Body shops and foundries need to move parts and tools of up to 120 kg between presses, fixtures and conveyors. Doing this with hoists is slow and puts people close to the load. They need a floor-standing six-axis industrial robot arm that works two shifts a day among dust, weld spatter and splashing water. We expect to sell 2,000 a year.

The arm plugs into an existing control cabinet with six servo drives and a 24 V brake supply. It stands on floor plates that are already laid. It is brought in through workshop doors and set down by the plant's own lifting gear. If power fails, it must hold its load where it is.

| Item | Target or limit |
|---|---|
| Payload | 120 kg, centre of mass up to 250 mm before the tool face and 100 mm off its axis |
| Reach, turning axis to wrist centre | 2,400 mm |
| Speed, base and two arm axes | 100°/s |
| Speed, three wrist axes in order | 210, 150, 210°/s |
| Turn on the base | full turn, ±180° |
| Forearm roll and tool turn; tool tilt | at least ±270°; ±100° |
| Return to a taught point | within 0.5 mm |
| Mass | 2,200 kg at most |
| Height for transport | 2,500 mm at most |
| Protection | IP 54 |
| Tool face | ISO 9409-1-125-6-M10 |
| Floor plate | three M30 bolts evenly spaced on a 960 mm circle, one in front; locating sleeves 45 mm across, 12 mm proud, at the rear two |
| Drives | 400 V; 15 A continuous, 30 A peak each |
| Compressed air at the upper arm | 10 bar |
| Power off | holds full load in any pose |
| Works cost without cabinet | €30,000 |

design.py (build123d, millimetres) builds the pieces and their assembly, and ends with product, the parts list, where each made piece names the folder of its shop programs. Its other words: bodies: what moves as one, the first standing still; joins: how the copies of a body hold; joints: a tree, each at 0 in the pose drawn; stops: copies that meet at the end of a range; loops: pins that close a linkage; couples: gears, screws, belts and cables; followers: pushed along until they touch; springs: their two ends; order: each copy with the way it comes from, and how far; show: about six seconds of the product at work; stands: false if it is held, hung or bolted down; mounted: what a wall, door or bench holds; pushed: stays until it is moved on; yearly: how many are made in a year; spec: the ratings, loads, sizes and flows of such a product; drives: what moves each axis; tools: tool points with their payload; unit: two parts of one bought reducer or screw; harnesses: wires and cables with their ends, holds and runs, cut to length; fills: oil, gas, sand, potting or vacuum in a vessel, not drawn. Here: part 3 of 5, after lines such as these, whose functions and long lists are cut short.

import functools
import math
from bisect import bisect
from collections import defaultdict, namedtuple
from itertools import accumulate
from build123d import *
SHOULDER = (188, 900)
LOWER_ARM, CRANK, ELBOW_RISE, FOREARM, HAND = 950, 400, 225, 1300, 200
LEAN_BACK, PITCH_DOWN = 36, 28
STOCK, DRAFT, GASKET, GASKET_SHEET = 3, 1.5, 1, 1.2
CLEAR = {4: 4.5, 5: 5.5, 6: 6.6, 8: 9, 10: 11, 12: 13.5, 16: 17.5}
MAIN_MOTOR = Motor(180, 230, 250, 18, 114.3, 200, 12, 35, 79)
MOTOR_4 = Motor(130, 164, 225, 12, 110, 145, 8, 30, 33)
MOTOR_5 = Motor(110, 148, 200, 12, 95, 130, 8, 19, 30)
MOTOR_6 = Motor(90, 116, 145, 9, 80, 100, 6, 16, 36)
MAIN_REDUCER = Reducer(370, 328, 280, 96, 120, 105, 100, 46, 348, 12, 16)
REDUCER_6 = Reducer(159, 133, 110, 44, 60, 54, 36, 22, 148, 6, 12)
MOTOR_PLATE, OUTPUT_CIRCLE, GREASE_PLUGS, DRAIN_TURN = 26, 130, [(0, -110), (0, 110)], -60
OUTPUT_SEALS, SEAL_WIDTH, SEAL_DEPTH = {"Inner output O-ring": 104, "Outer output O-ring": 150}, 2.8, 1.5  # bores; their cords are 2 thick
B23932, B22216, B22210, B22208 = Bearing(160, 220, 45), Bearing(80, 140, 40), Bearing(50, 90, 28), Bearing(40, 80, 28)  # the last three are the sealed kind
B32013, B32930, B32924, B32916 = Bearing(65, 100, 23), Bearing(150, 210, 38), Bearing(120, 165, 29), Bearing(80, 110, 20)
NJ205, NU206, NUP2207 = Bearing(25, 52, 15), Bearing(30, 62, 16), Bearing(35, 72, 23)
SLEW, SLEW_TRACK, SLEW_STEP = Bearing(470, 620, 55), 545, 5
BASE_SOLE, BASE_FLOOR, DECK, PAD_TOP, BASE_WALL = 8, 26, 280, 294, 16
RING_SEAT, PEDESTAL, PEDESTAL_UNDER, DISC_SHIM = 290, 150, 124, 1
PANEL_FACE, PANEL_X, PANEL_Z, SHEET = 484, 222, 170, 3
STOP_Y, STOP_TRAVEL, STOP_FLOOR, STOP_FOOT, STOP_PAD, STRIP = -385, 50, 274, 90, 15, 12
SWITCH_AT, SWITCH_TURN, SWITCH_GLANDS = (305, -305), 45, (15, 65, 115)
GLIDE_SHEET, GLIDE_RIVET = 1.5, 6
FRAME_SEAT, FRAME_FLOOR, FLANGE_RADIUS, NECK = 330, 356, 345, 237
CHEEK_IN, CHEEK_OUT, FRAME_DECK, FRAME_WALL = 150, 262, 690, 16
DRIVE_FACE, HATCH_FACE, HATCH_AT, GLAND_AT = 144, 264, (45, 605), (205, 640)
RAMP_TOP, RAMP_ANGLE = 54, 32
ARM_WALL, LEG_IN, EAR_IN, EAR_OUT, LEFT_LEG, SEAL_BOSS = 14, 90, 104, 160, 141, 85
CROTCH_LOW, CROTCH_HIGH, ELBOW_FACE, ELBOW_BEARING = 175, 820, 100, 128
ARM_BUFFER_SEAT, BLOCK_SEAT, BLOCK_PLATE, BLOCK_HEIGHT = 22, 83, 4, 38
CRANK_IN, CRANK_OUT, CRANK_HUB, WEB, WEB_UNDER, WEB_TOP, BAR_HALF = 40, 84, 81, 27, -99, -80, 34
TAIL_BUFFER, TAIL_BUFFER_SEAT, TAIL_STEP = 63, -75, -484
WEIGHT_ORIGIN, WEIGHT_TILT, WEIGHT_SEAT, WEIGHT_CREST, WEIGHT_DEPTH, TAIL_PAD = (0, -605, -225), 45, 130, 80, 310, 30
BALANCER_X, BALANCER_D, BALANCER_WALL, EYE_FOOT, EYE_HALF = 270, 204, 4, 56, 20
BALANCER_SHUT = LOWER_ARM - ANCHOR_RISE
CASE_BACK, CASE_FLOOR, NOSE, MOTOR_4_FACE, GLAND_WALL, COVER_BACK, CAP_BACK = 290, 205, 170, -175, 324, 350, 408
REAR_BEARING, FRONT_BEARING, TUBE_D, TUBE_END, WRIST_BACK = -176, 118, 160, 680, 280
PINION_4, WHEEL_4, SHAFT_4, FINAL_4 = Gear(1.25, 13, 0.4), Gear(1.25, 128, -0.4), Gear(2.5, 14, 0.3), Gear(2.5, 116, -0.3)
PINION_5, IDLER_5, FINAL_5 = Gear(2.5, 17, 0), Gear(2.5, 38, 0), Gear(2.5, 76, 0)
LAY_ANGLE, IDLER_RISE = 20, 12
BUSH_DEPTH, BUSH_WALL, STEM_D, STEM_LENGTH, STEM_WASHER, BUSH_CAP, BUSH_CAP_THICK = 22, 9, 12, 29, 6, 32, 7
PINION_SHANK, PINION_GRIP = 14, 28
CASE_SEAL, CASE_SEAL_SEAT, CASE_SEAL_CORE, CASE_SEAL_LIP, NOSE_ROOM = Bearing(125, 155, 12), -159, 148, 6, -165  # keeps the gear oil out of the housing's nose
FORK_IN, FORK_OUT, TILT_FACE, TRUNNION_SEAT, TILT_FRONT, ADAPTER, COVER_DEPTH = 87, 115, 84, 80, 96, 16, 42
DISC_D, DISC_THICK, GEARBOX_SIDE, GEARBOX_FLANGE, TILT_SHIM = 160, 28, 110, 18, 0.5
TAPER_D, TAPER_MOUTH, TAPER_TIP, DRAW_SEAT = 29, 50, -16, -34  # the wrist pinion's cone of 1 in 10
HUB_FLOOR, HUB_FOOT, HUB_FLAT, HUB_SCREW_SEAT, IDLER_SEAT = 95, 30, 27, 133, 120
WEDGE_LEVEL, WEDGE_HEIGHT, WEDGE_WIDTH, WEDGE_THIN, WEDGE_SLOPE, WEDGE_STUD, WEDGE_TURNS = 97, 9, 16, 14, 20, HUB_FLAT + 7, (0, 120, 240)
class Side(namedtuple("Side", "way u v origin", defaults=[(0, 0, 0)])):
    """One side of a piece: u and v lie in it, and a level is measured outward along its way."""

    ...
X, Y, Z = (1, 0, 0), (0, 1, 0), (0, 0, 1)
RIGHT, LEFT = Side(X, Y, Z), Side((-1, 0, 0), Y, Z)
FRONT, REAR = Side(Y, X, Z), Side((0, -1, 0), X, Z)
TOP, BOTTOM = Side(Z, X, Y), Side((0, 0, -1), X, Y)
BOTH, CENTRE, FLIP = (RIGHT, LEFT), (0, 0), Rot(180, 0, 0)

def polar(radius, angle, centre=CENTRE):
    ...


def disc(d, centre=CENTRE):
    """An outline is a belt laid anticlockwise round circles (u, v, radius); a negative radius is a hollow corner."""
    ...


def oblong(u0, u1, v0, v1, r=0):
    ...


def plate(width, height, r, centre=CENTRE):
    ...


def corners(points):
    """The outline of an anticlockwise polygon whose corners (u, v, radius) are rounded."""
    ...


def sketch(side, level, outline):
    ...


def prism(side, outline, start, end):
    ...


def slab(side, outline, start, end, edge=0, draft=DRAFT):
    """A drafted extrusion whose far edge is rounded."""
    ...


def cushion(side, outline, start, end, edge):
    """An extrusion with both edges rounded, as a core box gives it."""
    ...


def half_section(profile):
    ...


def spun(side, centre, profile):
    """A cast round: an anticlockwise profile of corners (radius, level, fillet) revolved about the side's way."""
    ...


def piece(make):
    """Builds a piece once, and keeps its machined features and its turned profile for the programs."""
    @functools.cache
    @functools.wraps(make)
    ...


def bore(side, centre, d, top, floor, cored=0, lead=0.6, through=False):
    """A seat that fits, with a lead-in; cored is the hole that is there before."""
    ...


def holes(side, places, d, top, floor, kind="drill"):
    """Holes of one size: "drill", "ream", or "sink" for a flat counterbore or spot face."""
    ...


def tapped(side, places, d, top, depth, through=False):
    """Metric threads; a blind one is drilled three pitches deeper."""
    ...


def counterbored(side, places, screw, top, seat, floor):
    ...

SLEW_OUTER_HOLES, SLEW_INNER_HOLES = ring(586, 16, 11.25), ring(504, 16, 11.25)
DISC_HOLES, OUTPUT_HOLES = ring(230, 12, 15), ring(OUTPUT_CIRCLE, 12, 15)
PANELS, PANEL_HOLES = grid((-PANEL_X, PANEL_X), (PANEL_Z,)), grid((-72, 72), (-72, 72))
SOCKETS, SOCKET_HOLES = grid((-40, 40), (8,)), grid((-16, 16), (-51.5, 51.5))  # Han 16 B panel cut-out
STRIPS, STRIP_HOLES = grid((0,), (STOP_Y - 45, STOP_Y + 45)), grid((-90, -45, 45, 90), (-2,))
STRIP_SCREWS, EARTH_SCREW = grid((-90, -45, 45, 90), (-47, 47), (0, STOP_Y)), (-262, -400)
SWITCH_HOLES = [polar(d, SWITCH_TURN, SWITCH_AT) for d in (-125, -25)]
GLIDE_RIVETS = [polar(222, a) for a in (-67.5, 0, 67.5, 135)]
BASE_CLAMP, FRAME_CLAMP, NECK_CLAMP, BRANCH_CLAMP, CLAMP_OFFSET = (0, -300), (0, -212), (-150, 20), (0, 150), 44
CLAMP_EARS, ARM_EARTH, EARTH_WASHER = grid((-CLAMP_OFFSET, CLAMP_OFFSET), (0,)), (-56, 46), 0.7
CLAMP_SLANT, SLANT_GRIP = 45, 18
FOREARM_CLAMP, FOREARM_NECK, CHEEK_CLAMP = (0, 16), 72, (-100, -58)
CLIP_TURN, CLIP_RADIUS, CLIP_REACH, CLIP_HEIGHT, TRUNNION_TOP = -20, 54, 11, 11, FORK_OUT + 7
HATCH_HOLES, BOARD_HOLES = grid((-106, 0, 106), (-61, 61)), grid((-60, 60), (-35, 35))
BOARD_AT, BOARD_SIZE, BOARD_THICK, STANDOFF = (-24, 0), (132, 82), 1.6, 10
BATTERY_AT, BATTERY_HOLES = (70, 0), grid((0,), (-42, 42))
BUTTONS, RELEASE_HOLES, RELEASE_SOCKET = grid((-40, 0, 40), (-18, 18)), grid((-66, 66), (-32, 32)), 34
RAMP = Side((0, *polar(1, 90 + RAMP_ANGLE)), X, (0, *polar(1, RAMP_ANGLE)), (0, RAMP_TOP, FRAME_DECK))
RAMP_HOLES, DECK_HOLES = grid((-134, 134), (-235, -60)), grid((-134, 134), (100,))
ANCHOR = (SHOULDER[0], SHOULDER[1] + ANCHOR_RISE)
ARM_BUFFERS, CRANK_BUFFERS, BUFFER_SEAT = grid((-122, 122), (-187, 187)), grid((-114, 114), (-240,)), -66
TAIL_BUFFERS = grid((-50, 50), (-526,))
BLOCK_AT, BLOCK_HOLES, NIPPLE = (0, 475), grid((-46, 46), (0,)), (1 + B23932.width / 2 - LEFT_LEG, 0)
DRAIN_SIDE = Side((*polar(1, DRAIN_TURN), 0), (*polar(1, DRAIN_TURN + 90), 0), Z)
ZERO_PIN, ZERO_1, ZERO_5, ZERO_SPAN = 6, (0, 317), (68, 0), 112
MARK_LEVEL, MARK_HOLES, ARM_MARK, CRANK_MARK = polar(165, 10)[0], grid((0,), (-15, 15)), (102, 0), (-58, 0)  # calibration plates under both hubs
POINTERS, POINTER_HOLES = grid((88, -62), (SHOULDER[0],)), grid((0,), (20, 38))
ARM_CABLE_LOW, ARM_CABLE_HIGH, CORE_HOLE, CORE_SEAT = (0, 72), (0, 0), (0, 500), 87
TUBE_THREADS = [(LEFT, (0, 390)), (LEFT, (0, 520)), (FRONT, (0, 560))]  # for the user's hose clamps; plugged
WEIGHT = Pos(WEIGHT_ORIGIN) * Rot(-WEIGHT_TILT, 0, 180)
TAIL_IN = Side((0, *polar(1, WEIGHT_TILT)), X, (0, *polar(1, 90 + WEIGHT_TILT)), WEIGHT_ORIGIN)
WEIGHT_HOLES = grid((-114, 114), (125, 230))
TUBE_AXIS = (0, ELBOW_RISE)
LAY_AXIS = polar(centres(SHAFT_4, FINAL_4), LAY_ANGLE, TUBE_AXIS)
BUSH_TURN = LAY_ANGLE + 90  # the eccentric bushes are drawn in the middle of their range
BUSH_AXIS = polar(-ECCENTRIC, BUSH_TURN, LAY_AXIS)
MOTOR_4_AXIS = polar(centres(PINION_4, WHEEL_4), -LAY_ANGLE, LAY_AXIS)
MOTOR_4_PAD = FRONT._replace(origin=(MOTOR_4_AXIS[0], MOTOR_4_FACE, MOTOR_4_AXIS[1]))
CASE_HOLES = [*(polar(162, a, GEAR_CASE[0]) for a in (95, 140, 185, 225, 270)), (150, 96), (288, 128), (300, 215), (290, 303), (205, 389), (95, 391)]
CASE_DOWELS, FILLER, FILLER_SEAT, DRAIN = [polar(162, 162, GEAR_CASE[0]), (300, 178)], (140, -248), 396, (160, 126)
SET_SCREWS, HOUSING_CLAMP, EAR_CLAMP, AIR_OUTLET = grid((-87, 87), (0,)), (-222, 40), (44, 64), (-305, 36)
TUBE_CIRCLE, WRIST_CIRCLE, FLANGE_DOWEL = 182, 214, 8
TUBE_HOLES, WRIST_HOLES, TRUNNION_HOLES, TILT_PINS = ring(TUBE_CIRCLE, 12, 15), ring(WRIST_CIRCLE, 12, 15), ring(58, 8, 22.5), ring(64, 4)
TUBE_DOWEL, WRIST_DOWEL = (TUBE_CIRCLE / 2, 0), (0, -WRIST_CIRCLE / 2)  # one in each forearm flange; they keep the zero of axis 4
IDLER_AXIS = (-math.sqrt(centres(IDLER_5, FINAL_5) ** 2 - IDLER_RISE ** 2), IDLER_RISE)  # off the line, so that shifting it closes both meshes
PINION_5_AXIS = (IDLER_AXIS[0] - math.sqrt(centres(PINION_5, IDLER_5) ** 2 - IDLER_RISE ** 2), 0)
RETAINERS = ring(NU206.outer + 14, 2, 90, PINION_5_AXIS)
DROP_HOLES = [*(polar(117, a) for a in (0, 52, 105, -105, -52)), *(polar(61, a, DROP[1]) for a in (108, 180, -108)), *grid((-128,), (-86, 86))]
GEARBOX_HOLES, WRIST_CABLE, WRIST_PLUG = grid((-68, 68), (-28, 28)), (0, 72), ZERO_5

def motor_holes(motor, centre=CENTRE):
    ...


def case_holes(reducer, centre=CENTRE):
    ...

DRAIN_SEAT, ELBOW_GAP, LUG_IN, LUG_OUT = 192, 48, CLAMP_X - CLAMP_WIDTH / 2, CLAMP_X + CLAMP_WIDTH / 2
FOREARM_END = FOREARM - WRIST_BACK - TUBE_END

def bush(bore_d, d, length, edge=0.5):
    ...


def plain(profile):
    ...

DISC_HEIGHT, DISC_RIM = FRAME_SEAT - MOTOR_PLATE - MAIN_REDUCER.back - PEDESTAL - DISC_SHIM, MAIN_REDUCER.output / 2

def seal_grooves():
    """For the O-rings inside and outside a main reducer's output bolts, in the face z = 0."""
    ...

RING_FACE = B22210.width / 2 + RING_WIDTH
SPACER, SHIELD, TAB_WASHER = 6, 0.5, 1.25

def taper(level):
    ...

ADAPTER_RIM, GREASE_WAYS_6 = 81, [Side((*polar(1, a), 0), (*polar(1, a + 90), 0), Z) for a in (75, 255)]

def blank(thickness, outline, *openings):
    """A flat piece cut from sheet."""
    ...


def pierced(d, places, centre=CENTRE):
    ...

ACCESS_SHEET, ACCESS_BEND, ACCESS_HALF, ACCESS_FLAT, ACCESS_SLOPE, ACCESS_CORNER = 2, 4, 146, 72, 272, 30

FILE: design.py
@piece
def make_access_cover():
    """Lies on the frame's sloping back and deck, over motor 1."""
    t, lean = ACCESS_SHEET, math.tan(math.radians(RAMP_ANGLE / 2))
    foot = polar(-ACCESS_SLOPE, RAMP_ANGLE)
    slope = RAMP._replace(origin=(0, 0, 0))
    with BuildPart() as cover:
        profile = corners([(*foot, 0), (0, 0, ACCESS_BEND), (ACCESS_FLAT, 0, 0), (ACCESS_FLAT, t, 0), (-t * lean, t, ACCESS_BEND + t), (*polar(t, 90 + RAMP_ANGLE, foot), 0)])
        extrude(sketch(RIGHT, 0, profile), ACCESS_HALF, both=True)
        fillet(cover.edges().filter_by(Axis((0, 0, 0), slope.way)).group_by(Axis.Z)[0], ACCESS_CORNER)
        extrude([sketch(slope, 0, hole) for hole in pierced(7, RAMP_HOLES)], t, slope.way, mode=Mode.SUBTRACT)
        extrude([sketch(TOP, 0, hole) for hole in pierced(7, DECK_HOLES, (0, -RAMP_TOP))], t, Z, mode=Mode.SUBTRACT)
    return cover.part


MARK_SHEET, MARK_WIDTH, POINTER_FOOT, POINTER_HEIGHT, POINTER_BEND = 2, 22, 48, 36, 3


@piece
def make_calibration_plate():
    """A blade laid against the bracket slides into its slot when the axis is at zero"""
    return blank(MARK_SHEET, plate(MARK_WIDTH, 42, 3), plate(14, 2.5, 1), *pierced(CLEAR[4], MARK_HOLES))


@piece
def make_calibration_bracket():
    t = MARK_SHEET
    with BuildPart() as bracket:
        profile = corners([(-t / 2, 0, POINTER_BEND + t), (POINTER_FOOT, 0, 0), (POINTER_FOOT, t, 0), (t / 2, t, POINTER_BEND), (t / 2, POINTER_HEIGHT, 0), (-t / 2, POINTER_HEIGHT, 0)])
        extrude(sketch(RIGHT, 0, profile), MARK_WIDTH / 2, both=True)
        extrude([sketch(TOP, 0, hole) for hole in pierced(CLEAR[6], POINTER_HOLES)], t, Z, mode=Mode.SUBTRACT)
    return bracket.part


@piece
def make_measurement_board():
    return blank(BOARD_THICK, plate(*BOARD_SIZE, 0), *pierced(4.3, BOARD_HOLES))


# ---------------------------------------------------------------- bought parts
UP = (Align.CENTER, Align.CENTER, Align.MIN)


@functools.cache
def make_ring(bore_d, d, width):
    """A washer, a shim, or the room that a lip seal fills."""
    with BuildPart() as part:
        with BuildSketch():
            Circle(d / 2)
            Circle(bore_d / 2, mode=Mode.SUBTRACT)
        extrude(amount=width)
    return part.part


@functools.cache
def make_circlip(bore_d, d, width):
    with BuildPart() as clip:
        add(make_ring(bore_d, d, width))
        with Locations((d / 2, 0)):
            Box(d / 2, d / 5, width, align=UP, mode=Mode.SUBTRACT)
    return clip.part


def track(bearing, play):
    r, rise, w = (bearing.bore + bearing.outer) / 4 + play, (bearing.outer - bearing.bore) / 10, bearing.width
    if bearing in (NJ205, B32916):  # these come apart: the inner ring slides in up to its one rib
        return [(r, 0, 0.6), (r, 3 * w / 4 - play), (r + rise, 3 * w / 4 - play), (r + rise, w)]
    return [(r, 0), (r, w / 4 - play), (r + rise, w / 4 - play), (r + rise, 3 * w / 4 + play), (r, 3 * w / 4 + play), (r, w)]


@piece
def make_inner_ring(bearing):
    return plain([(bearing.bore / 2, 0, 0.6), *track(bearing, 0), (bearing.bore / 2, bearing.width, 0.6)])


@piece
def make_outer_ring(bearing):
    return plain([(bearing.outer / 2, 0, 0.6), (bearing.outer / 2, bearing.width, 0.6), *reversed(track(bearing, 0.03))])


@piece
def make_slewing_ring(outer):
    with BuildPart() as part:
        revolve(half_section(bush(SLEW_TRACK + 0.05, SLEW.outer, SLEW.width, 1) if outer else bush(SLEW.bore, SLEW_TRACK - 0.05, SLEW.width, 1)), Axis.Z)
        counterbored(TOP, SLEW_OUTER_HOLES if outer else SLEW_INNER_HOLES, 12, SLEW.width, SLEW.width - 13, 0)
    return part.part


@functools.cache
def make_cap_screw(d, length):
    head, key = {4: (7, 3), 6: (10, 5), 8: (13, 6), 10: (16, 8), 12: (18, 10), 16: (24, 14)}[d]
    with BuildPart() as screw:
        revolve(half_section([(0, -length), (d / 2, -length, d / 20), (d / 2, 0), (head / 2, 0), (head / 2, d, d / 10), (0, d)]), Axis.Z)
        with BuildSketch(Plane.XY.offset(d)):
            RegularPolygon(key / 2, 6, major_radius=False)
        extrude(amount=-0.55 * d, mode=Mode.SUBTRACT)
    return screw.part


@functools.cache
def make_set_screw(d, length):
    with BuildPart() as screw:
        revolve(half_section([(0, -length), (d / 2, -length, 1), (d / 2, 0), (0, 0)]), Axis.Z)
        with BuildSketch():
            RegularPolygon(d / 4, 6, major_radius=False)
        extrude(amount=-d / 2, mode=Mode.SUBTRACT)
    return screw.part


@piece
def make_dowel(d, length, edge):
    """A dowel, or a sealing cap."""
    return plain([(0, 0), (d / 2, 0, edge), (d / 2, length, edge), (0, length)])


@piece
def make_core_plug():
    return plain([(0, 0), (29, 0), (29, -9), (31, -9, 0.5), (31, 0), (36, 0), (36, 3, 1), (0, 3)])


@piece
def make_diamond_pin():
    """Its head bears on two narrow lands along x, so that it sets a flange's turn and leaves the centring to the pilot."""
    with BuildPart() as pin:
        revolve(half_section([(0, 0), (FLANGE_DOWEL / 2 - 0.015, 0, 0.8), (FLANGE_DOWEL / 2 - 0.015, 10), (0, 10)]), Axis.Z)
        extrude(sketch(TOP, 0, [(5.2, 0, 0), (0, 3.2, 0), (-5.2, 0, 0), (0, -3.2, 0)]), 10, Z, mode=Mode.INTERSECT)
        revolve(half_section([(0, 10), (FLANGE_DOWEL / 2 + 0.01, 10), (FLANGE_DOWEL / 2 + 0.01, 20, 0.5), (0, 20)]), Axis.Z)
    return pin.part


@piece
def make_push_plug(d, length):
    return plain([(0, -length), (d / 2, -length, 0.5), (d / 2, 0), (6.5, 0), (6.5, 1.5, 1), (0, 1.5)])


@piece
def make_grease_shield(bearing, flat, land=1):
    r, rim = bearing.bore / 2 + 0.05, bearing.outer / 2 - land
    return plain([(r, 0), (flat, 0), (flat + 2, 1.5), (rim, 1.5), (rim, 1.5 + SHIELD), (flat + 2, 1.5 + SHIELD), (flat, SHIELD), (r, SHIELD)])


@functools.cache
def make_lock_nut(thread, d, width):
    with BuildPart() as nut:
        revolve(half_section([(thread / 2, 0), (d / 2 - 4, 0), (d / 2, 2), (d / 2, width, 1), (thread / 2, width)]), Axis.Z)
        with PolarLocations(d / 2, 4):
            Box(6, 7, width, align=UP, mode=Mode.SUBTRACT)
    return nut.part


@functools.cache
def make_fitting(thread, length, flats, height, bore_d=0, nose=0, nose_length=0):
    """A plug, gland, coupling, nut or spacer: a hexagon on z = 0, its thread below and its nose above."""
    with BuildPart() as part:
        with BuildSketch():
            RegularPolygon(flats / 2, 6, major_radius=False)
        extrude(amount=height)
        if length:
            extrude(sketch(BOTTOM, 0, disc(thread)), length, BOTTOM.way)
        if nose:
            revolve(half_section([(0, height), (nose / 2, height), (nose / 2, height + nose_length, 2), (0, height + nose_length)]), Axis.Z)
        if bore_d:
            Cylinder(bore_d / 2, 200, mode=Mode.SUBTRACT)
    return part.part


@functools.cache
def make_o_ring(bore_d, cord):
    with BuildPart() as part:
        Torus((bore_d + cord) / 2, cord / 2)
    return part.part


@piece
def make_buffer(d, height, stud):
    return plain([(0, -14), (stud / 2, -14), (stud / 2, 0), (d / 2, 0), (d / 2, 3), (d / 2 - 2, height, 2), (0, height)])


@piece
def make_block_damper():
    with BuildPart() as damper:
        extrude(sketch(TOP, 0, plate(112, 90, 8)), BLOCK_PLATE, Z)
        add(slab(TOP, plate(64, 90, 8), BLOCK_PLATE, BLOCK_HEIGHT, 3, 4))
        holes(TOP, BLOCK_HOLES, CLEAR[8], BLOCK_PLATE, 0)
    return damper.part


@functools.cache
def make_stop_damper():
    with BuildPart() as damper:
        extrude(sketch(TOP, 0, corners([(0, -32.5, 0), (STOP_PAD, -32.5, 11), (STOP_PAD, 32.5, 11), (0, 32.5, 0)])), PAD_TOP - STOP_FLOOR, Z)
    return damper.part


def socket_places(motor):
    """The mouths of the power and the feedback socket: outward on the motor's +y side, rearward on motors 4 and 5; motor 6 has a flying lead."""
    if motor is MOTOR_4:
        return [(x, motor.side / 2 + y, motor.length - 42) for x, y in ((12, 14), (-14, 40))]
    if motor is MOTOR_6:
        return [(-motor.side / 2 - 1, 0, TILT_FRONT - 3)]
    if motor is MOTOR_5:
        return [(s * 10, motor.side / 2 + 7, motor.length - 70) for s in (-1, 1)]
    return [(s * motor.side / 8, motor.side / 2 + 12, motor.length - 62) for s in (-1, 1)]


END_CAP = 26


@piece
def make_motor_stator(motor):
    """The flange lies on z = 0, the shaft points to -z."""
    side, end = motor.side, motor.length - END_CAP
    with BuildPart() as stator:
        with BuildSketch():
            Rectangle(side, side)
            Circle(motor.corner / 2, mode=Mode.INTERSECT)
        extrude(amount=motor.flange)
        with BuildSketch(Plane.XY.offset(motor.flange)) as shell:
            RegularPolygon(side / 2 - 0.5, 8, major_radius=False, rotation=22.5)
            fillet(shell.vertices(), side / 5)
        extrude(amount=end - motor.flange)
        revolve(half_section([(0, -4), (motor.pilot / 2 - 0.02, -4, 0.5), (motor.pilot / 2 - 0.02, 0), (0, 0)]), Axis.Z)
        if motor is MOTOR_6:
            add(slab(LEFT, plate(14, 26, 3, socket_places(motor)[0][1:]), side / 2 - 4, side / 2 + 1))
        elif motor is MOTOR_5:
            add(prism(TOP, plate(40, 24, 4, (0, side / 2 + 2)), motor.length - 100, motor.length - 70))
        elif motor is MOTOR_4:
            add(slab(FRONT, plate(86, 80, 12, (0, motor.length - 90)), side / 2 - 36, side / 2 + 55, 5))
            add([prism(TOP, disc(20, (x, y)), z - 14, z) for x, y, z in socket_places(motor)])
        else:
            add(slab(FRONT, plate(side / 4 + 36, 44, 8, (0, motor.length - 62)), side / 2 - 10, side / 2 + 4, 2))
            add([prism(FRONT, disc(20, (x, z)), side / 2, y) for x, y, z in socket_places(motor)])
        revolve(half_section([(0, -4), (motor.shaft / 2 + 0.03, -4), (motor.shaft / 2 + 0.03, 24.9), (side * 0.3 + 0.8, 24.9), (side * 0.3 + 0.8, end - 39.9),
                              (motor.shaft / 2 + 0.03, end - 39.9), (motor.shaft / 2 + 0.03, end), (0, end)]), Axis.Z, mode=Mode.SUBTRACT)
        holes(TOP, motor_holes(motor), CLEAR[motor.screw], motor.flange, 0)
    return stator.part


@piece
def make_motor_rotor(motor):
    r, end = motor.shaft / 2, motor.length - END_CAP
    floor = PINION_GRIP + 3 - motor.reach
    tip = [(0, floor), (PINION_SHANK / 2, floor), (PINION_SHANK / 2, -motor.reach, 0.6)] if motor is MOTOR_4 else [(0, -motor.reach)]
    return plain([*tip, (r, -motor.reach, 0.6), (r, 25), (motor.side * 0.3, 25), (motor.side * 0.3, end - 40), (r, end - 40), (r, end - 2), (0, end - 2)])


@piece
def make_resolver_cap(motor):
    r, end = motor.side / 2 - 4, motor.length
    return plain([(0, end - END_CAP), (r, end - END_CAP), (r, end, 4), (r - 10, end), (r - 12, end - 2), (0, end - 2)])


@piece
def make_reducer_case(reducer):
    """z = 0 is the output's face; the motor lies toward +z."""
    r, main = reducer, reducer is MAIN_REDUCER
    inside, lip = r.output / 2 + 0.04, (149.98 if main else 59.98)
    wall = 158 if main else 66.5
    seal = [(wall, r.back), (wall, r.back - 2.4), (wall - 4.1, r.back - 2.4), (wall - 4.1, r.back)]
    with BuildPart() as case:
        revolve(half_section([(inside, 6), (r.body / 2 - 0.02, 6, 1), (r.body / 2 - 0.02, r.seat), (r.flange / 2, r.seat), (r.flange / 2, r.back), *seal, (lip, r.back),
                              (lip, r.back + 2.5, 0.5), (inside, r.back + 2.5), (inside, 36.05), (inside + 6, 36.05), (inside + 6, 19.95), (inside, 19.95)]), Axis.Z)
        holes(TOP, case_holes(r), CLEAR[r.screw], r.back, r.seat)
    return case.part


@piece
def make_reducer_output(reducer):
    r, outside = reducer, reducer.output / 2
    with BuildPart() as output:
        revolve(half_section([(0, -5), (r.pilot / 2 - 0.02, -5, 0.5), (r.pilot / 2 - 0.02, 0), (outside, 0, 1), (outside, 20), (outside + 6, 20), (outside + 6, 36), (outside, 36),
                              (outside, r.grip), (r.gear / 2 + 0.04, r.grip), (r.gear / 2 + 0.04, 15), (0, 15)]), Axis.Z)
        if reducer is MAIN_REDUCER:
            holes(TOP, OUTPUT_HOLES, CLEAR[16], r.grip, 0)
            holes(TOP, [polar(OUTPUT_CIRCLE / 2, DRAIN_TURN)], 8, r.grip, 0)
            seal_grooves()
        else:
            tapped(BOTTOM, TRUNNION_HOLES, 10, 0, 19)
    return output.part


@piece
def make_input_gear(reducer, motor, motor_face):
    """Bored to a press fit on the motor's shaft, with which it goes in and comes out."""
    floor, seat = motor_face - motor.reach - 1, (motor.shaft - 0.03) / 2
    return plain([(0, 16), (reducer.gear / 2, 16), (reducer.gear / 2, motor_face - 8), (seat, motor_face - 8, 0.5), (seat, floor), (0, floor)])


GEARBOX_BACK = WRIST_BACK + 4 + GEARBOX_FLANGE


@piece
def make_hypoid_case():
    """In the wrist's frame."""
    with BuildPart() as case:
        add(prism(REAR, plate(GEARBOX_SIDE, GEARBOX_SIDE, 12), -PINION_5_AXIS[0] - 53, WRIST_BACK - 8))
        add(prism(REAR, plate(GEARBOX_SIDE + 1.9, GEARBOX_SIDE + 1.9, 12), WRIST_BACK - 8, WRIST_BACK + 4))
        add(prism(REAR, plate(156, 114, 32), WRIST_BACK + 4, GEARBOX_BACK))
        add(prism(RIGHT, disc(48.08, PINION_5_AXIS), -GEARBOX_SIDE / 2, GEARBOX_SIDE / 2), mode=Mode.SUBTRACT)
        add(prism(RIGHT, disc(96, PINION_5_AXIS), -40.05, -15.95), mode=Mode.SUBTRACT)
        add(prism(REAR, disc(30.08), -PINION_5_AXIS[0], GEARBOX_BACK), mode=Mode.SUBTRACT)
        bore(REAR, CENTRE, MOTOR_5.pilot, GEARBOX_BACK, GEARBOX_BACK - 5)
        holes(REAR, GEARBOX_HOLES, CLEAR[8], GEARBOX_BACK, WRIST_BACK)
        tapped(REAR, motor_holes(MOTOR_5), 8, GEARBOX_BACK, 15, through=True)
    return case.part


@piece
def make_hypoid_output():
    end, floor = GEARBOX_SIDE / 2, TAPER_TIP - 2
    return plain([(11, -end), (24, -end), (24, -40), (47, -40), (47, -16), (24, -16), (24, end), (16, end), (16, TAPER_MOUTH), (taper(TAPER_MOUTH) - 0.015, TAPER_MOUTH, 0.5),
                  (taper(floor) - 0.015, floor), (CLEAR[12] / 2, floor), (CLEAR[12] / 2, DRAW_SEAT), (11, DRAW_SEAT)])


@piece
def make_hypoid_input():
    tip, floor = 25 - PINION_5_AXIS[0], GEARBOX_BACK - MOTOR_5.reach - 1
    return plain([(0, tip), (15, tip), (15, GEARBOX_BACK - 6), (MOTOR_5.shaft / 2, GEARBOX_BACK - 6), (MOTOR_5.shaft / 2, floor), (0, floor)])


@functools.cache
def make_stud_clamp(bore_d, height):
    """A rubber-lined pipe clamp on an M10 stud; the cable runs along x."""
    with BuildPart() as clamp:
        revolve(half_section([(0, -16), (5, -16), (5, 0), (9, 0), (9, height), (0, height)]), Axis.Z)
        add(prism(RIGHT, disc(bore_d + 12, (0, height)), -11, 11))
        add(prism(RIGHT, disc(bore_d, (0, height)), -11, 11), mode=Mode.SUBTRACT)
    return clamp.part


@functools.cache
def make_cable_clamp(bore_d):
    """A split entry plate whose grommet grips the cable and whose gasket covers the cored hole; the cable runs along z."""
    with BuildPart() as clamp:
        extrude(sketch(TOP, 0, disc(76)), 12, Z)
        extrude(sketch(TOP, 0, [(*p, 11) for p in CLAMP_EARS]), 12, Z)
        extrude([sketch(TOP, 0, hole) for hole in (disc(bore_d), *pierced(CLEAR[8], CLAMP_EARS))], 12, Z, mode=Mode.SUBTRACT)
    return clamp.part


def slanted(turn):
    """The mouth of a slanted entry plate, which leans toward turn."""
    lean, rise = polar(1, 90 - CLAMP_SLANT)
    return Side((*polar(lean, turn), rise), (*polar(1, turn + 90), 0), (*polar(-rise, turn), lean), (*polar(4, turn), 0))


@functools.cache
def make_slant_clamp(bore_d, turn):
    """An entry plate whose grommet sits in a slanted neck."""
    with BuildPart() as clamp:
        add(prism(slanted(turn), disc(bore_d + 13), 0, SLANT_GRIP + 14))
        split(bisect_by=Plane.XY.offset(6))
        extrude(sketch(TOP, 0, disc(76)), 12, Z)
        extrude(sketch(TOP, 0, [(*p, 11) for p in CLAMP_EARS]), 12, Z)
        add([prism(slanted(turn), disc(bore_d), -20, 50), *(prism(TOP, hole, 0, 12) for hole in pierced(CLEAR[8], CLAMP_EARS))], mode=Mode.SUBTRACT)
    return clamp.part


@functools.cache
def make_cable_clip(bore_d):
    """Its screw stands at the origin; the cable runs along y."""
    with BuildPart() as clip:
        extrude(sketch(TOP, 0, oblong(-CLIP_REACH, 5, -5, 5, 1)), 3, Z)
        add(prism(FRONT, [(-CLIP_REACH, CLIP_HEIGHT, 6), (-CLIP_REACH - 3, 1, 1), (3 - CLIP_REACH, 1, 1)], -5, 5))
        add([prism(FRONT, disc(bore_d, (-CLIP_REACH, CLIP_HEIGHT)), -5, 5), prism(TOP, disc(CLEAR[4]), 0, 3)], mode=Mode.SUBTRACT)
    return clip.part


@piece
def make_panel_socket():
    with BuildPart() as socket:
        extrude(sketch(TOP, 0, plate(44, 114, 5)), 6, Z)
        extrude(sketch(TOP, 6, plate(43, 93, 5)), 22, Z)
        extrude(sketch(TOP, -8, plate(34, 84, 3)), 8, Z)
        for y in (-50, 50):
            add(cushion(RIGHT, plate(10, 26, 4, (y, 26)), -26, 26, 2))  # locking levers
        tapped(BOTTOM, SOCKET_HOLES, 4, 0, 6, through=True)
    return socket.part


def coding_pins(hand):
    """Two pins on one diagonal of the insert: the motor inlet has one hand and the signal inlet the other, so that a wrong hood stops 12 short either way up"""
    return [(s * hand * 13.5, s * 38.75) for s in (-1, 1)]


@functools.cache
def make_coded_socket(hand):
    with BuildPart() as socket:
        add(make_panel_socket())
        extrude([sketch(TOP, 28, pin) for pin in pierced(4, coding_pins(hand))], 12, Z)
    return socket.part


@functools.cache
def make_hood(hand):
    with BuildPart() as hood:
        add(slab(TOP, plate(43, 90, 7), 28, 92, 5, 1))
        add(spun(REAR, (0, 64), [(0, 40, 0), (17, 40, 0), (17, 58, 1), (14, 58, 0), (14, 74, 4), (0, 74, 0)]))
        extrude([sketch(TOP, 28, hole) for hole in pierced(4.4, coding_pins(hand))], 14, Z, mode=Mode.SUBTRACT)
    return hood.part


@piece
def make_switch_box():
    places = [(math.dist(p, SWITCH_AT) * -1, 0) for p in SWITCH_HOLES]
    with BuildPart() as box:
        extrude(sketch(TOP, 0, oblong(-140, 140, -35, 35, 6)), 6, Z)
        add(slab(TOP, oblong(-110, -40, -35, 35, 6), 6, 44, 3))
        add(slab(TOP, oblong(-10, 140, -35, 35, 6), 6, 46))
        add(cushion(TOP, oblong(-14, 146, -39, 39, 6), 46, 54, 2))
        add(prism(TOP, oblong(-8, 32, 30, 106, 4), 29, 49))  # the sensor head, under the frame's rim
        add([prism(REAR, disc(20, (x, 28)), 30, 50) for x in SWITCH_GLANDS])
        holes(TOP, places, CLEAR[8], 6, 0)
    return box.part


@piece
def make_brake_release():
    with BuildPart() as unit:
        extrude(sketch(TOP, -26, plate(146, 78, 5)), 26, Z)
        extrude(sketch(BOTTOM, 26, plate(30, 10, 1)), RELEASE_SOCKET - 26, BOTTOM.way)
        add([slab(TOP, disc(16, p), 0, 8, 2) for p in BUTTONS])
        add([Pos(*p) * make_ring(18, 24, 13) for p in BUTTONS])  # guard collars
        tapped(TOP, RELEASE_HOLES, 4, 0, 8)
    return unit.part


@piece
def make_battery():
    with BuildPart() as pack:
        extrude(sketch(BOTTOM, 0, plate(38, 94, 5)), 8, BOTTOM.way)
        add(slab(BOTTOM, plate(38, 70, 8), 8, 42, 6))
        tapped(TOP, BATTERY_HOLES, 4, 0, 8, through=True)
    return pack.part


FLOOR = Location()
ARM = Pos(0, *SHOULDER) * Rot(LEAN_BACK, 0, 0)
LEVER = Pos(0, *SHOULDER) * Rot(-PITCH_DOWN, 0, 0)
UPPER = Pos((ARM * Pos(0, 0, LOWER_ARM)).position) * Rot(-PITCH_DOWN, 0, 0)
BAR = Pos((LEVER * Pos(0, -CRANK, 0)).position) * Rot(LEAN_BACK, 0, 0)
WRIST = UPPER * Pos(0, FOREARM, ELBOW_RISE)
BALANCER_LINE = Vector(0, *ANCHOR) - UPPER.position
BALANCER_OUT = BALANCER_LINE.length - BALANCER_SHUT
HANDS = {"right": RIGHT, "left": LEFT}
BALANCERS = {hand: Plane(UPPER.position + side.at(0, 0, BALANCER_X), X, BALANCER_LINE).location for hand, side in HANDS.items()}
MOTOR_FACE = MAIN_REDUCER.back + MOTOR_PLATE
MAIN_DRIVES = {1: TOP.place(0, 0, FRAME_SEAT - MOTOR_FACE), 2: RIGHT.place(*SHOULDER, DRIVE_FACE, 180), 3: LEFT.place(*SHOULDER, DRIVE_FACE)}
MOTORS = {**{axis: at * Pos(0, 0, MOTOR_FACE) for axis, at in MAIN_DRIVES.items()}, 4: UPPER * MOTOR_4_PAD.place(0, 0, 0),
          5: WRIST * REAR.place(0, 0, GEARBOX_BACK, 90), 6: WRIST * REAR.place(0, 0, 3 - TILT_FRONT)}
CONNECTOR_PLATE, SERVICE_PLATE = (REAR.place(*centre, PANEL_FACE) for centre in PANELS)
BRAKE_HATCH, BOARD_HATCH = (side.place(*HATCH_AT, HATCH_FACE) for side in BOTH)
CLAMPS = {"base": TOP.place(*BASE_CLAMP, BASE_FLOOR), "frame": BOTTOM.place(*FRAME_CLAMP, 4 - FRAME_SEAT), "deck": TOP.place(0, SHOULDER[0], FRAME_DECK, 90),
          "arm low": ARM * BOTTOM.place(*ARM_CABLE_LOW, -CROTCH_LOW), "arm high": ARM * TOP.place(*ARM_CABLE_HIGH, CROTCH_HIGH),
          "housing": UPPER * RIGHT.place(*HOUSING_CLAMP, -LUG_IN), "ear": UPPER * LEFT.place(*EAR_CLAMP, -ELBOW_GAP, -32),
          "neck": TOP.place(*NECK_CLAMP, FRAME_FLOOR, 90), "branch": TOP.place(*BRANCH_CLAMP, FRAME_FLOOR),
          "forearm": UPPER * BOTTOM.place(0, TUBE_END + FOREARM_CLAMP[1], 0.6 - ELBOW_RISE - FOREARM_NECK, -90), "cheek": WRIST * LEFT.place(*CHEEK_CLAMP, FORK_OUT, 20),
          "tube": UPPER * REAR.place(*TUBE_AXIS, GLAND_WALL), "trunnion": WRIST * LEFT.place(*polar(CLIP_RADIUS, CLIP_TURN), TRUNNION_TOP, -CLIP_TURN)}
MAIN_BUNDLE, UPPER_BUNDLE, MOTOR_BUNDLE, WRIST_BUNDLE, HAND_BUNDLE = 21, 17, 11, 9.5, 7
SLANT_CLAMPS = {"Deck cable clamp": ("deck", 180), "Arm cable clamp": ("arm low", 90)}  # both lean to the rear
STUD_CLAMPS = {"Low harness clamp": (MAIN_BUNDLE, 26), "Tall harness clamp": (MAIN_BUNDLE, 88), "Housing cable clamp": (16, 40),
               "Motor cable clamp": (7.5, 22), "Forearm cable clamp": (WRIST_BUNDLE, 71), "Wrist cable clamp": (HAND_BUNDLE, 18)}  # bore and height


def point(frame, *at):
    return list((frame * Pos(*at)).position)


def way(frame, *along):
    return list((frame * Pos(*along)).position - frame.position)


def meshed(gear, centre, mate, mate_centre, mate_spin):
    """The turn at which a gear's teeth stand in its mate's gaps."""
    line = math.degrees(math.atan2(centre[1] - mate_centre[1], centre[0] - mate_centre[0]))
    return (line + 180 - (180 - (line - mate_spin) * mate.teeth) / gear.teeth) % (360 / gear.teeth)


# ---------------------------------------------------------------- where each copy goes, in the order of assembly
PLACES, BODIES, JOINS, SCREWS = defaultdict(list), defaultdict(list), [], {}


def fit(name, body, places, travel=0, join=None, toward=None):
    """Copies of a piece on a body. They come from travel along their own z, or from toward; join is (copy, kind)."""
    places = places if isinstance(places, list) else [places]
    copies = [f"{name}-{len(PLACES[name]) + k + 1}" for k in range(len(places))]
    PLACES[name] += places
    BODIES[body] += copies
    JOINS.extend([copy, *join] for copy in copies if join)
    return {"put": copies, "from": toward or way(places[0], 0, 0, math.copysign(1, travel)), "travel": abs(travel)} if travel else {"put": copies}


def last(name):
    return f"{name}-{len(PLACES[name])}"


def together(*steps):
    return {**steps[0], "put": [copy for step in steps for copy in step["put"]]}


def group(name, steps, toward, travel):
    return [{"group": name, "steps": steps}, {"put": ["@" + name], "from": list(toward), "travel": travel}]


def screws(name, d, length, body, frame, side, places, level, travel=0):
    SCREWS[name] = d, length
    return fit(name, body, [frame * side.place(*p, level) for p in places], travel or length + 20)


def bearing(name, at, travel, housing, seat, shaft, journal):
    """Both rings at once: the outer one in the copy seat on the body housing, the inner one on the copy journal of the body shaft."""
    return together(fit(name + " outer ring", housing, at, travel, (seat, "press")), fit(name + " inner ring", shaft, at, join=journal and (journal, "press")))


def motor(name, axis, body, travel=0, join=None):
    at = MOTORS[axis]
    return together(fit(name + " stator", body, at, travel), fit(name + " rotor", f"rotor {axis}", at, join=join), fit(name + " resolver cap", body, at))


def geared_motor(name, axis, body, gear, at, push, travel):
    """The gear is pressed on at the bench, warm and against the shaft's rear end, which spares the bearings; it goes in with the motor."""
    steps = [motor(name, axis, body), fit(gear, f"rotor {axis}", at, push, (last(name + " rotor"), "press"))]
    return group(f"motor {axis}", steps, way(MOTORS[axis], *Z), travel)


def motor_flange(axis):
    """On axis 1 its plugs lie to both sides of the motor, under the access cover; on the others at the top and the bottom."""
    return MAIN_DRIVES[axis] * Pos(0, 0, MAIN_REDUCER.back) * Rot(0, 0, 90 * (axis == 1))


def main_motor(axis):
    return [fit("Main motor O-ring", "frame", MOTORS[axis] * Pos(0, 0, -5.2), 420),
            *geared_motor("Main motor", axis, "frame", "Main input gear", MAIN_DRIVES[axis], -90, 520),
            screws("Main motor screw", 12, 35, "frame", MOTORS[axis], TOP, motor_holes(MAIN_MOTOR), MAIN_MOTOR.flange), fit("Oil plug", "frame", [motor_flange(axis) * Pos(*p, MOTOR_PLATE) for p in GREASE_PLUGS], 380)]


def output_seals(body, at):
    """They stick in their grooves with grease, and go in with the piece that has them."""
    return [fit(name, body, at * Pos(0, 0, SEAL_DEPTH / 2), -20) for name in OUTPUT_SEALS]


def main_reducer(axis, driven, travel):
    at = MAIN_DRIVES[axis]
    turned_with = at * Rot(0, 0, {1: 0, 2: LEAN_BACK, 3: PITCH_DOWN}[axis])
    unit = [together(fit("Main reducer case", "frame", at), fit("Main reducer output", driven, turned_with)), *output_seals(driven, at)]
    return [*group(f"sealed reducer {axis}", unit, way(at, *Z), travel),
            screws("Crank bolt" if axis == 3 else "Output bolt", 16, 200 if axis == 3 else 130, driven, turned_with, TOP, OUTPUT_HOLES, MAIN_REDUCER.grip),
            fit("Flange O-ring", "frame", at * Pos(0, 0, MAIN_REDUCER.back - 1.2), 60)]


def side_drive(axis, driven):
    at = MAIN_DRIVES[axis]
    return [*main_reducer(axis, driven, 200), fit("Motor flange", "frame", motor_flange(axis), 60),
            screws("Reducer screw", 12, 70, "frame", at, TOP, case_holes(MAIN_REDUCER), MOTOR_FACE), *main_motor(axis)]


def cable_clamp(name, body, where):
    return [fit(name, body, CLAMPS[where], 40), screws("Clamp screw", 8, 25, body, CLAMPS[where], TOP, CLAMP_EARS, 12)]


def stud_clamp(name, body, where, *moves):
    return fit(name, body, CLAMPS[where]) | {"path": [way(CLAMPS[where], *move) for move in moves]}


def earth_point(body, frame, place, level):
    """The seat is kept free of paint, a serrated washer bites into it, and this screw goes in without thread lock."""
    return [fit("Earth washer", body, frame * TOP.place(*place, level), 20), screws("Earth screw", 6, 12, body, frame, TOP, [place], level + EARTH_WASHER + 1)]


def base_steps():
    return [
        fit("Base", "base", FLOOR), fit("Glide sheet", "base", TOP.place(0, 0, BASE_FLOOR), 300),
        fit("Glide rivet", "base", [TOP.place(*p, BASE_FLOOR + GLIDE_SHEET) for p in GLIDE_RIVETS], 300, ("Base-1", "press")),
        stud_clamp("Low harness clamp", "base", "base", (0, 0, 150), (0, 200, 0), (0, 0, 200)),
        fit("Stop damper", "base", [TOP.place(s * (STOP_TRAVEL + STOP_FOOT / 2), STOP_Y, STOP_FLOOR, 90 - 90 * s) for s in (1, -1)], 40, ("Base-1", "glue")),
        fit("Stop pin", "stop pin", TOP.place(0, STOP_Y, STOP_FLOOR), 40),
        fit("Stop strip", "base", TOP.place(*STRIPS[0], PAD_TOP), 40, toward=[0, -1, 0]),
        fit("Stop strip", "base", TOP.place(*STRIPS[1], PAD_TOP, 180), 40, toward=[0, 1, 0]),
        screws("Strip screw", 12, 30, "base", FLOOR, TOP, STRIP_SCREWS, PAD_TOP + STRIP),
        *({"put": step["put"], "path": [[0, 0, 130], [0, -150, 0]]} for step in earth_point("base", FLOOR, EARTH_SCREW, BASE_FLOOR)),
        fit("Switch box", "base", TOP.place(*SWITCH_AT, PAD_TOP, SWITCH_TURN), 90), screws("Deck screw", 8, 20, "base", FLOOR, TOP, SWITCH_HOLES, PAD_TOP + 6, 110),
        together(fit("Slewing bearing outer ring", "base", TOP.place(0, 0, RING_SEAT), 120),
                 fit("Slewing bearing inner ring", "frame", BOTTOM.place(0, 0, -RING_SEAT - SLEW.width - SLEW_STEP))),
        screws("Slewing bearing screw", 12, 60, "base", FLOOR, TOP, SLEW_OUTER_HOLES, RING_SEAT + SLEW.width - 13)]

def frame_steps():
    at, coupling = MAIN_DRIVES[1], TOP.place(0, 0, PEDESTAL + DISC_SHIM)
    aside = [fit("Frame", "frame", FLOOR), fit("Motor flange", "frame", motor_flange(1), -60),
             *group("reducer 1", [fit("Coupling disc", "base", coupling), fit("Thread plug", "base", coupling * DRAIN_SIDE.place(0, DISC_HEIGHT / 2, DISC_RIM), 30),
                                  *main_reducer(1, "base", 60)], BOTTOM.way, 80),
             screws("Reducer screw", 12, 70, "frame", at, BOTTOM, case_holes(MAIN_REDUCER), -MAIN_REDUCER.seat),
             fit("Tall harness clamp", "frame", CLAMPS["frame"], 60), stud_clamp("Tall harness clamp", "frame", "neck", (0, 0, 30), (0, -100, 0), (0, 0, 350)),
             stud_clamp("Low harness clamp", "frame", "branch", (0, 0, 30), (0, -100, 0), (0, 0, 350))]
    return [fit("Disc shim", "base", TOP.place(0, 0, PEDESTAL), 220), *group("frame", aside, Z, 280),
            screws("Slewing bearing screw", 12, 60, "frame", FLOOR, BOTTOM, SLEW_INNER_HOLES, -RING_SEAT - SLEW_STEP - 13),
            fit("Sole cap", "base", [BOTTOM.place(*p, -BASE_FLOOR) for p in SLEW_INNER_HOLES], 30, ("Base-1", "press")),
            screws("Disc screw", 16, 55, "base", FLOOR, BOTTOM, DISC_HOLES, -PEDESTAL_UNDER), *main_motor(1), *cable_clamp("Deck cable clamp", "frame", "deck")]


def calibration_plate(body, link, place):
    at = link * BOTTOM.place(*place, MARK_LEVEL)
    return [fit("Calibration plate", body, at, 20), screws("Small screw", 4, 8, body, at, TOP, MARK_HOLES, MARK_SHEET)]


def calibration_brackets():
    places = [TOP.place(*p, FRAME_DECK) for p in POINTERS]
    return [fit("Calibration bracket", "frame", places, 560), *(screws("Panel screw", 6, 12, "frame", at, TOP, POINTER_HOLES, MARK_SHEET) for at in places)]


def shoulder_steps():
    block, sleeve = ARM * REAR.place(*BLOCK_AT, BLOCK_SEAT), LEVER * LEFT.place(0, 0, CRANK_HUB)
    crank = [fit("Crank", "crank", LEVER), *calibration_plate("crank", LEVER, CRANK_MARK),
             fit("Damper", "crank", [LEVER * TOP.place(*p, BUFFER_SEAT) for p in CRANK_BUFFERS], 40),
             # They land on the frame's back, below the access cover, half a degree past the end of axis 3, and can give 30 before iron meets iron.
             fit("Tail damper", "crank", [LEVER * BOTTOM.place(*p, -TAIL_BUFFER_SEAT) for p in TAIL_BUFFERS], 40),
             bearing("Support bearing", LEVER * RIGHT.place(0, 0, CRANK_OUT - B22216.width), 60, "crank", "Crank-1", "lower arm", "Support sleeve-1"),
             *linkage_steps()]
    aside = [fit("Lower arm", "lower arm", ARM), *calibration_plate("lower arm", ARM, ARM_MARK),
             fit("Arm damper", "lower arm", [ARM * BOTTOM.place(*p, -ARM_BUFFER_SEAT) for p in ARM_BUFFERS], 40),
             # The parallel bar lands on this block at 65.5 degrees from square, whichever way the elbow goes.
             fit("Bar damper", "lower arm", block, 40), screws("Deck screw", 8, 20, "lower arm", block, TOP, BLOCK_HOLES, BLOCK_PLATE),
             fit("Core plug", "lower arm", ARM * FRONT.place(*CORE_HOLE, CORE_SEAT), 30, ("Lower arm-1", "press")),
             fit("Grease nipple", "lower arm", ARM * BOTTOM.place(*NIPPLE, MARK_LEVEL), 20),
             fit("Crank seal", "lower arm", ARM * LEFT.place(0, 0, SEAL_BOSS), 80, ("Lower arm-1", "press")),
             *cable_clamp("Arm cable clamp", "lower arm", "arm low"), *cable_clamp("Cable clamp", "lower arm", "arm high"), *earth_point("lower arm", ARM, ARM_EARTH, CROTCH_HIGH),
             *group("crank", crank, way(LEVER, 0, 0, -1), 400),
             fit("Support sleeve", "lower arm", ARM * RIGHT.place(0, 0, CRANK_OUT - B22216.width), 120, ("Lower arm-1", "press")),
             # The bearing is pressed onto the sleeve at the bench, by its inner ring, and then into the arm by its outer ring.
             *group("drive sleeve", [fit("Drive sleeve", "crank", sleeve), fit("Crank grease shield", "crank", LEVER * LEFT.place(0, 0, LEFT_LEG - 1), -80),
                                     bearing("Crank bearing", ARM * LEFT.place(0, 0, LEFT_LEG - 1 - B23932.width), -80, "lower arm", "Lower arm-1", "crank", "Drive sleeve-1"),
                                     *output_seals("crank", sleeve)], LEFT.way, 100)]
    return [*group("arm and crank", aside, way(ARM, 0, 0, 1), 600), *side_drive(2, "lower arm"), *side_drive(3, "crank")]


def bar_eye(z, body, shaft):
    return [bearing("Bar bearing", BAR * RIGHT.place(0, z, -B22210.width / 2), 70, "bar", "Parallel bar-1", body, shaft),
            fit("Bar snap ring", "bar", BAR * RIGHT.place(0, z, B22210.width / 2), 40, ("Parallel bar-1", "snap")),
            *(fit("Side ring", body, BAR * side.place(0, z, -RING_FACE), -40) for side in BOTH)]


def bar_shaft(z, body):
    return [fit("Bar shaft", body, BAR * RIGHT.place(0, z, 0), -210, None if z else ("Crank-1", "press")), fit("Bar sleeve", body, BAR * RIGHT.place(0, z, RING_FACE), 90),
            fit("Bar lock washer", body, BAR * RIGHT.place(0, z, CRANK_OUT + 0.5), 30), fit("Bar lock nut", body, BAR * RIGHT.place(0, z, CRANK_OUT + 0.5 + TAB_WASHER), 30)]


def linkage_steps():
    bar = [fit("Parallel bar", "bar", BAR), *bar_eye(0, "crank", "Bar shaft-1"), *bar_eye(LOWER_ARM, "upper arm", "Bar shaft-2")]
    return [fit("Counterweight", "crank", LEVER * WEIGHT, -300),
            screws("Counterweight screw", 16, 55, "crank", LEVER, TAIL_IN, WEIGHT_HOLES, WEIGHT_SEAT + TAIL_PAD, 300),
            *group("bar", bar, way(LEVER, *Z), 300), *bar_shaft(0, "crank")]


def hand_steps():
    at = WRIST * REAR.place(0, 0, DISC_THICK - HAND)
    adapter = at * Pos(0, 0, REDUCER_6.back)
    drive = [together(fit("Reducer 6 case", "tilt housing", at), fit("Reducer 6 output", "tool disc", at)),
             fit("Reducer 6 O-ring", "tilt housing", adapter * Pos(0, 0, -1.2), 20), fit("Motor adapter", "tilt housing", adapter, 40),
             *(fit("Grease plug", "tilt housing", adapter * side.place(0, ADAPTER / 2, ADAPTER_RIM), 20) for side in GREASE_WAYS_6),
             fit("Motor 6 O-ring", "tilt housing", MOTORS[6] * Pos(0, 0, -5.2), 20), *geared_motor("Motor 6", 6, "tilt housing", "Reducer 6 input gear", at, -40, 80),
             screws("Cover screw", 6, 20, "tilt housing", MOTORS[6], TOP, motor_holes(MOTOR_6), MOTOR_6.flange)]
    return [fit("Tilt housing", "tilt housing", WRIST), *group("drive 6", drive, way(WRIST, *Y), 180),
            screws("Reducer 6 screw", 6, 45, "tilt housing", at, BOTTOM, case_holes(REDUCER_6), -REDUCER_6.seat),
            fit("Tool disc", "tool disc", WRIST * FRONT.place(0, 0, HAND - DISC_THICK), 30),
            screws("Short flange screw", 10, 25, "tool disc", WRIST, FRONT, TRUNNION_HOLES, HAND - DISC_THICK + 9)]


def wrist_cover(side):
    return [fit("Wrist gasket", "forearm", WRIST * side.place(0, 0, FORK_OUT), 60), fit("Wrist cover", "forearm", WRIST * side.place(0, 0, FORK_OUT + GASKET), 60),
            screws("Cover screw", 6, 20, "forearm", WRIST, side, DROP_HOLES, FORK_OUT + GASKET + 9),
            fit("Oil plug", "forearm", WRIST * side.place(*WRIST_PLUG, FORK_OUT + GASKET + COVER_DEPTH - 1), 30)]


def wrist_steps():
    idler_spin = meshed(IDLER_5, IDLER_AXIS, FINAL_5, CENTRE, 0)
    idler, pinion = WRIST * RIGHT.place(*IDLER_AXIS, 0), WRIST * RIGHT.place(*PINION_5_AXIS, 0, meshed(PINION_5, PINION_5_AXIS, IDLER_5, IDLER_AXIS, idler_spin))
    wedges, clips = [idler * Rot(0, 0, turn) for turn in WEDGE_TURNS], idler * Pos(0, 0, IDLER_SEAT + NUP2207.width)
    steps = [fit("Wrist case", "forearm", WRIST),
             together(fit("Hypoid case", "forearm", WRIST, 140, toward=way(WRIST, 0, -1, 0)), fit("Hypoid output", "wrist pinion", pinion),
                      fit("Hypoid input", "rotor 5", WRIST * REAR.place(0, 0, 0))),
             screws("Gearbox screw", 8, 30, "forearm", WRIST, REAR, GEARBOX_HOLES, GEARBOX_BACK),
             *group("wrist pinion", [fit("Wrist pinion", "wrist pinion", pinion, join=("Hypoid output-1", "press")),
                                     bearing("Wrist pinion bearing", pinion * Pos(0, 0, FORK_OUT - NU206.width), -160, "forearm", "Wrist case-1", "wrist pinion", "Wrist pinion-1"),
                                     fit("Pinion ring", "wrist pinion", pinion * Pos(0, 0, FORK_OUT - NU206.width - 12.5), -150, ("Wrist pinion-1", "press")),
                                     fit("Pinion seal", "forearm", pinion * Pos(0, 0, 91), -150, ("Wrist case-1", "press"))], X, 180),
             screws("Draw screw", 12, 35, "wrist pinion", pinion, BOTTOM, [CENTRE], -DRAW_SEAT, 130),
             fit("Retainer washer", "forearm", [WRIST * RIGHT.place(*p, FORK_OUT) for p in RETAINERS], 45),
             screws("Retainer screw", 6, 12, "forearm", WRIST, RIGHT, RETAINERS, FORK_OUT + 1.6, 45),
             *group("hand", hand_steps(), way(WRIST, *Y), 220)]
    for side, trunnion, seat in ((RIGHT, "Tilt gear", 122), (LEFT, "Cable trunnion", 98)):
        # Each cup is pressed into its cheek, and each cone onto its journal at the bench.
        at = WRIST * side.place(0, 0, FORK_OUT - B32916.width)
        aside = [fit(trunnion, "tilt housing", WRIST * side.place(0, 0, 0)),
                 *([fit("Tilt shim", "tilt housing", WRIST * side.place(0, 0, FORK_OUT), -50)] if side is LEFT else []),
                 fit("Tilt bearing inner ring", "tilt housing", at, -50, (trunnion + "-1", "press"))]
        steps += [fit("Tilt seal", "forearm", WRIST * side.place(0, 0, FORK_IN), 60, ("Wrist case-1", "press")),
                  fit("Tilt bearing outer ring", "forearm", at, 40, ("Wrist case-1", "press")),
                  *([fit("Tilt gear pin", "tilt housing", [WRIST * side.place(*p, TRUNNION_SEAT - 12.5) for p in TILT_PINS], 70, ("Tilt housing-1", "press"))] if side is RIGHT else []),
                  *group(trunnion.lower(), aside, side.way, 60),
                  screws(*(("Tilt gear screw", 10, 60) if side is RIGHT else ("Flange screw", 10, 35)), "tilt housing", WRIST, side, TRUNNION_HOLES, seat)]
    return [*steps, fit("Gear end cap", "tilt housing", WRIST * RIGHT.place(0, 0, 134), 30, ("Tilt gear-1", "press")),
            fit("Idler hub", "forearm", idler, 60), screws("Hub screw", 16, 60, "forearm", idler, TOP, [CENTRE], HUB_SCREW_SEAT),
            fit("Wedge stud", "forearm", [at * Pos(WEDGE_STUD, 0, HUB_FLOOR + 21) for at in wedges], 40), fit("Wedge", "forearm", wedges, 60),
            *(fit(name, "forearm", [at * Pos(WEDGE_STUD, 0, WEDGE_LEVEL + WEDGE_HEIGHT + rise) for at in wedges], 50) for name, rise in (("Wedge spring washer", 0), ("Wedge nut", 1.5))),
            *group("idler", [fit("Idler gear", "idler", idler * Rot(0, 0, idler_spin)), bearing("Idler bearing", idler * Pos(0, 0, IDLER_SEAT), 40, "idler", "Idler gear-1", "forearm", None),
                             fit("Idler circlip", "idler", clips, 20, ("Idler gear-1", "snap"))], X, 50),
            fit("Hub circlip", "forearm", clips, 20, ("Idler hub-1", "snap")), *wrist_cover(RIGHT),
            motor("Motor 5", 5, "forearm", 60, ("Hypoid input-1", "press")),
            screws("Clamp screw", 8, 25, "forearm", MOTORS[5], TOP, motor_holes(MOTOR_5), MOTOR_5.flange),
            fit("Flange dowel", "forearm", UPPER * FRONT.place(*TUBE_AXIS, TUBE_END + FOREARM_END - 10) * Pos(*WRIST_DOWEL), -30, ("Wrist case-1", "press")),
            fit("Forearm end", "forearm", UPPER * FRONT.place(*TUBE_AXIS, TUBE_END), -260),
            *({"put": screws("Flange screw", 10, 35, "forearm", WRIST, REAR, [(x, z)], WRIST_BACK + 18)["put"], "path": [way(WRIST, 0, -40, 0), way(WRIST, x, 0, z)]}
              for x, z in WRIST_HOLES),
            stud_clamp("Forearm cable clamp", "forearm", "forearm", (0, 0, 20), (-60, 0, 0)), fit("Wrist cable clamp", "forearm", CLAMPS["cheek"], 30),
            fit("Trunnion cable clip", "tilt housing", CLAMPS["trunnion"], 30), screws("Small screw", 4, 8, "tilt housing", CLAMPS["trunnion"], TOP, [CENTRE], 3),
            fit("Zero plug", "forearm", WRIST * LEFT.place(*ZERO_5, FORK_OUT), 30),
            fit("Flange dowel", "forearm", UPPER * FRONT.place(*TUBE_AXIS, TUBE_END - 10) * Pos(*TUBE_DOWEL) * Rot(0, 0, 90), -30, ("Forearm end-1", "press")),
            fit("Tubular shaft", "forearm", UPPER * FRONT.place(*TUBE_AXIS, 0), -40),
            *(fit("Thread plug", "forearm", UPPER * FRONT.place(*TUBE_AXIS, 0) * side.place(*p, TUBE_D / 2), 30) for side, p in TUBE_THREADS),
            screws("Flange screw", 10, 35, "forearm", UPPER * FRONT.place(*TUBE_AXIS, 0), BOTTOM, TUBE_HOLES, 18 - TUBE_END)]


def eccentric_bush(at, travel):
    """at is the floor of its seat."""
    outside = at * Pos(0, 0, -BUSH_WALL) * FLIP
    return [fit("Bush O-ring", "upper arm", at * Pos(0, 0, -SEAL_DEPTH / 2), travel), fit("Eccentric bush", "upper arm", at, travel),
            fit("Bush washer", "upper arm", outside, 30), fit("Bush nut", "upper arm", outside * Pos(0, 0, STEM_WASHER), 30)]


def upper_arm_steps():
    joint, body = CASE_BACK, "upper arm"
    tube, lay = UPPER * REAR.place(*TUBE_AXIS, 0), UPPER * REAR.place(*LAY_AXIS, 0)
    pinion = UPPER * REAR.place(*MOTOR_4_AXIS, 0, meshed(PINION_4, MOTOR_4_AXIS, WHEEL_4, LAY_AXIS, 0))
    front, rear = lay * Pos(0, 0, CASE_FLOOR - NJ205.width), lay * Pos(0, 0, joint + NJ205.width) * FLIP  # the ribs of both bearings face the gears
    return [
        fit("Upper housing", body, UPPER),
        bearing("Front tube bearing", UPPER * FRONT.place(*TUBE_AXIS, FRONT_BEARING), 80, body, "Upper housing-1", "forearm", "Tubular shaft-1"),
        fit("Front tube seal", body, UPPER * FRONT.place(*TUBE_AXIS, NOSE - 12), 40, ("Upper housing-1", "press")),
        fit("Gear case seal", body, tube * Pos(0, 0, -CASE_SEAL_SEAT), 250, ("Upper housing-1", "press")),
        *group("forearm", wrist_steps(), way(UPPER, *Y), 560),
        bearing("Rear tube bearing", tube * Pos(0, 0, -REAR_BEARING), 250, body, "Upper housing-1", "forearm", "Tubular shaft-1"),
        *eccentric_bush(UPPER * REAR.place(*BUSH_AXIS, CASE_FLOOR - BUSH_DEPTH, BUSH_TURN), 140),
        fit("Pinion bearing outer ring", body, front, 120, ("Eccentric bush-1", "press")),
        fit("Tube shim", "forearm", tube * Pos(0, 0, CASE_FLOOR), 220),
        # The final gear runs between the wheel and the rear inner ring, so it is meshed from the side and one carrier brings both gears in.
        *group("gears of axis 4", [fit("Intermediate shaft", "intermediate gear", lay * Rot(0, 0, meshed(SHAFT_4, LAY_AXIS, FINAL_4, TUBE_AXIS, 0))),
                                   fit("Intermediate wheel", "intermediate gear", lay, -60, ("Intermediate shaft-1", "press")),
                                   *(fit("Pinion bearing inner ring", "intermediate gear", at, -30, ("Intermediate shaft-1", "press")) for at in (front, rear)),
                                   fit("Final gear", "forearm", tube, 80, ("Tubular shaft-1", "press"), way(lay, *polar(-1, LAY_ANGLE), 0))], way(UPPER, 0, -1, 0), 220),
        fit("Tube lock nut", "forearm", tube * Pos(0, 0, 270), 70),
        fit("Motor O-ring", body, MOTORS[4] * Pos(0, 0, -5.2), 30), fit("Oil plug", body, UPPER * FRONT.place(*DRAIN, -DRAIN_SEAT), 30),
        *geared_motor("Motor 4", 4, body, "Motor pinion", pinion, 60, 150),
        screws("Clamp screw", 8, 25, body, MOTORS[4], TOP, motor_holes(MOTOR_4), MOTOR_4.flange, MOTOR_4.length + 30),
        fit("Cover dowel", body, [UPPER * REAR.place(*p, CASE_BACK - 10) for p in CASE_DOWELS], 30, ("Upper housing-1", "press")),
        *group("gear cover", [fit("Gear cover", body, UPPER), fit("Rear tube seal", body, tube * Pos(0, 0, joint + 1), -30, ("Gear cover-1", "press")),
                              *eccentric_bush(UPPER * FRONT.place(*BUSH_AXIS, -joint - BUSH_DEPTH, -BUSH_TURN), 60),
                              fit("Pinion bearing outer ring", body, rear, 30, ("Eccentric bush-2", "press"))], way(UPPER, 0, -1, 0), 130),
        screws("Cover screw", 6, 20, body, UPPER, REAR, CASE_HOLES, joint + 9), fit("Oil plug", body, UPPER * TOP.place(*FILLER, FILLER_SEAT), 30),
        fit("Bush cap", body, UPPER * REAR.place(*BUSH_AXIS, COVER_BACK - BUSH_CAP_THICK), 30, ("Gear cover-1", "press")),
        fit("Hose fitting", body, UPPER * LEFT.place(*AIR_OUTLET, -LUG_IN), 30), fit("Air coupling", body, UPPER * RIGHT.place(*AIR_OUTLET, LUG_OUT), 30),
        stud_clamp("Housing cable clamp", body, "housing", (0, 0, 18), (0, -90, 0)), stud_clamp("Motor cable clamp", body, "ear", (0, 0, 18), (0, 120, 0))]


def elbow_steps(side):
    at = UPPER * side.place(0, 0, 0)
    outside = at * Pos(0, 0, ELBOW_BEARING + B32013.width)
    return [fit("Elbow shaft", "upper arm", at, 140), fit("Elbow V-ring", "upper arm", at * Pos(0, 0, EAR_IN + 1), 200, (last("Elbow shaft"), "press")),
            fit("Elbow seal", "lower arm", at * Pos(0, 0, EAR_IN + 7), 200, ("Lower arm-1", "press")),
            *([fit("Elbow spacer", "upper arm", at * Pos(0, 0, ELBOW_BEARING - SPACER), 190)] if side is LEFT else []),
            bearing("Elbow bearing", at * Pos(0, 0, ELBOW_BEARING), 180, "lower arm", "Lower arm-1", "upper arm", last("Elbow shaft")),
            fit("Grease shield", "upper arm", outside, 160), fit("Elbow spacer", "upper arm", outside * Pos(0, 0, SHIELD), 160),
            fit("Elbow lock nut", "upper arm", outside * Pos(0, 0, SHIELD + SPACER), 150)]
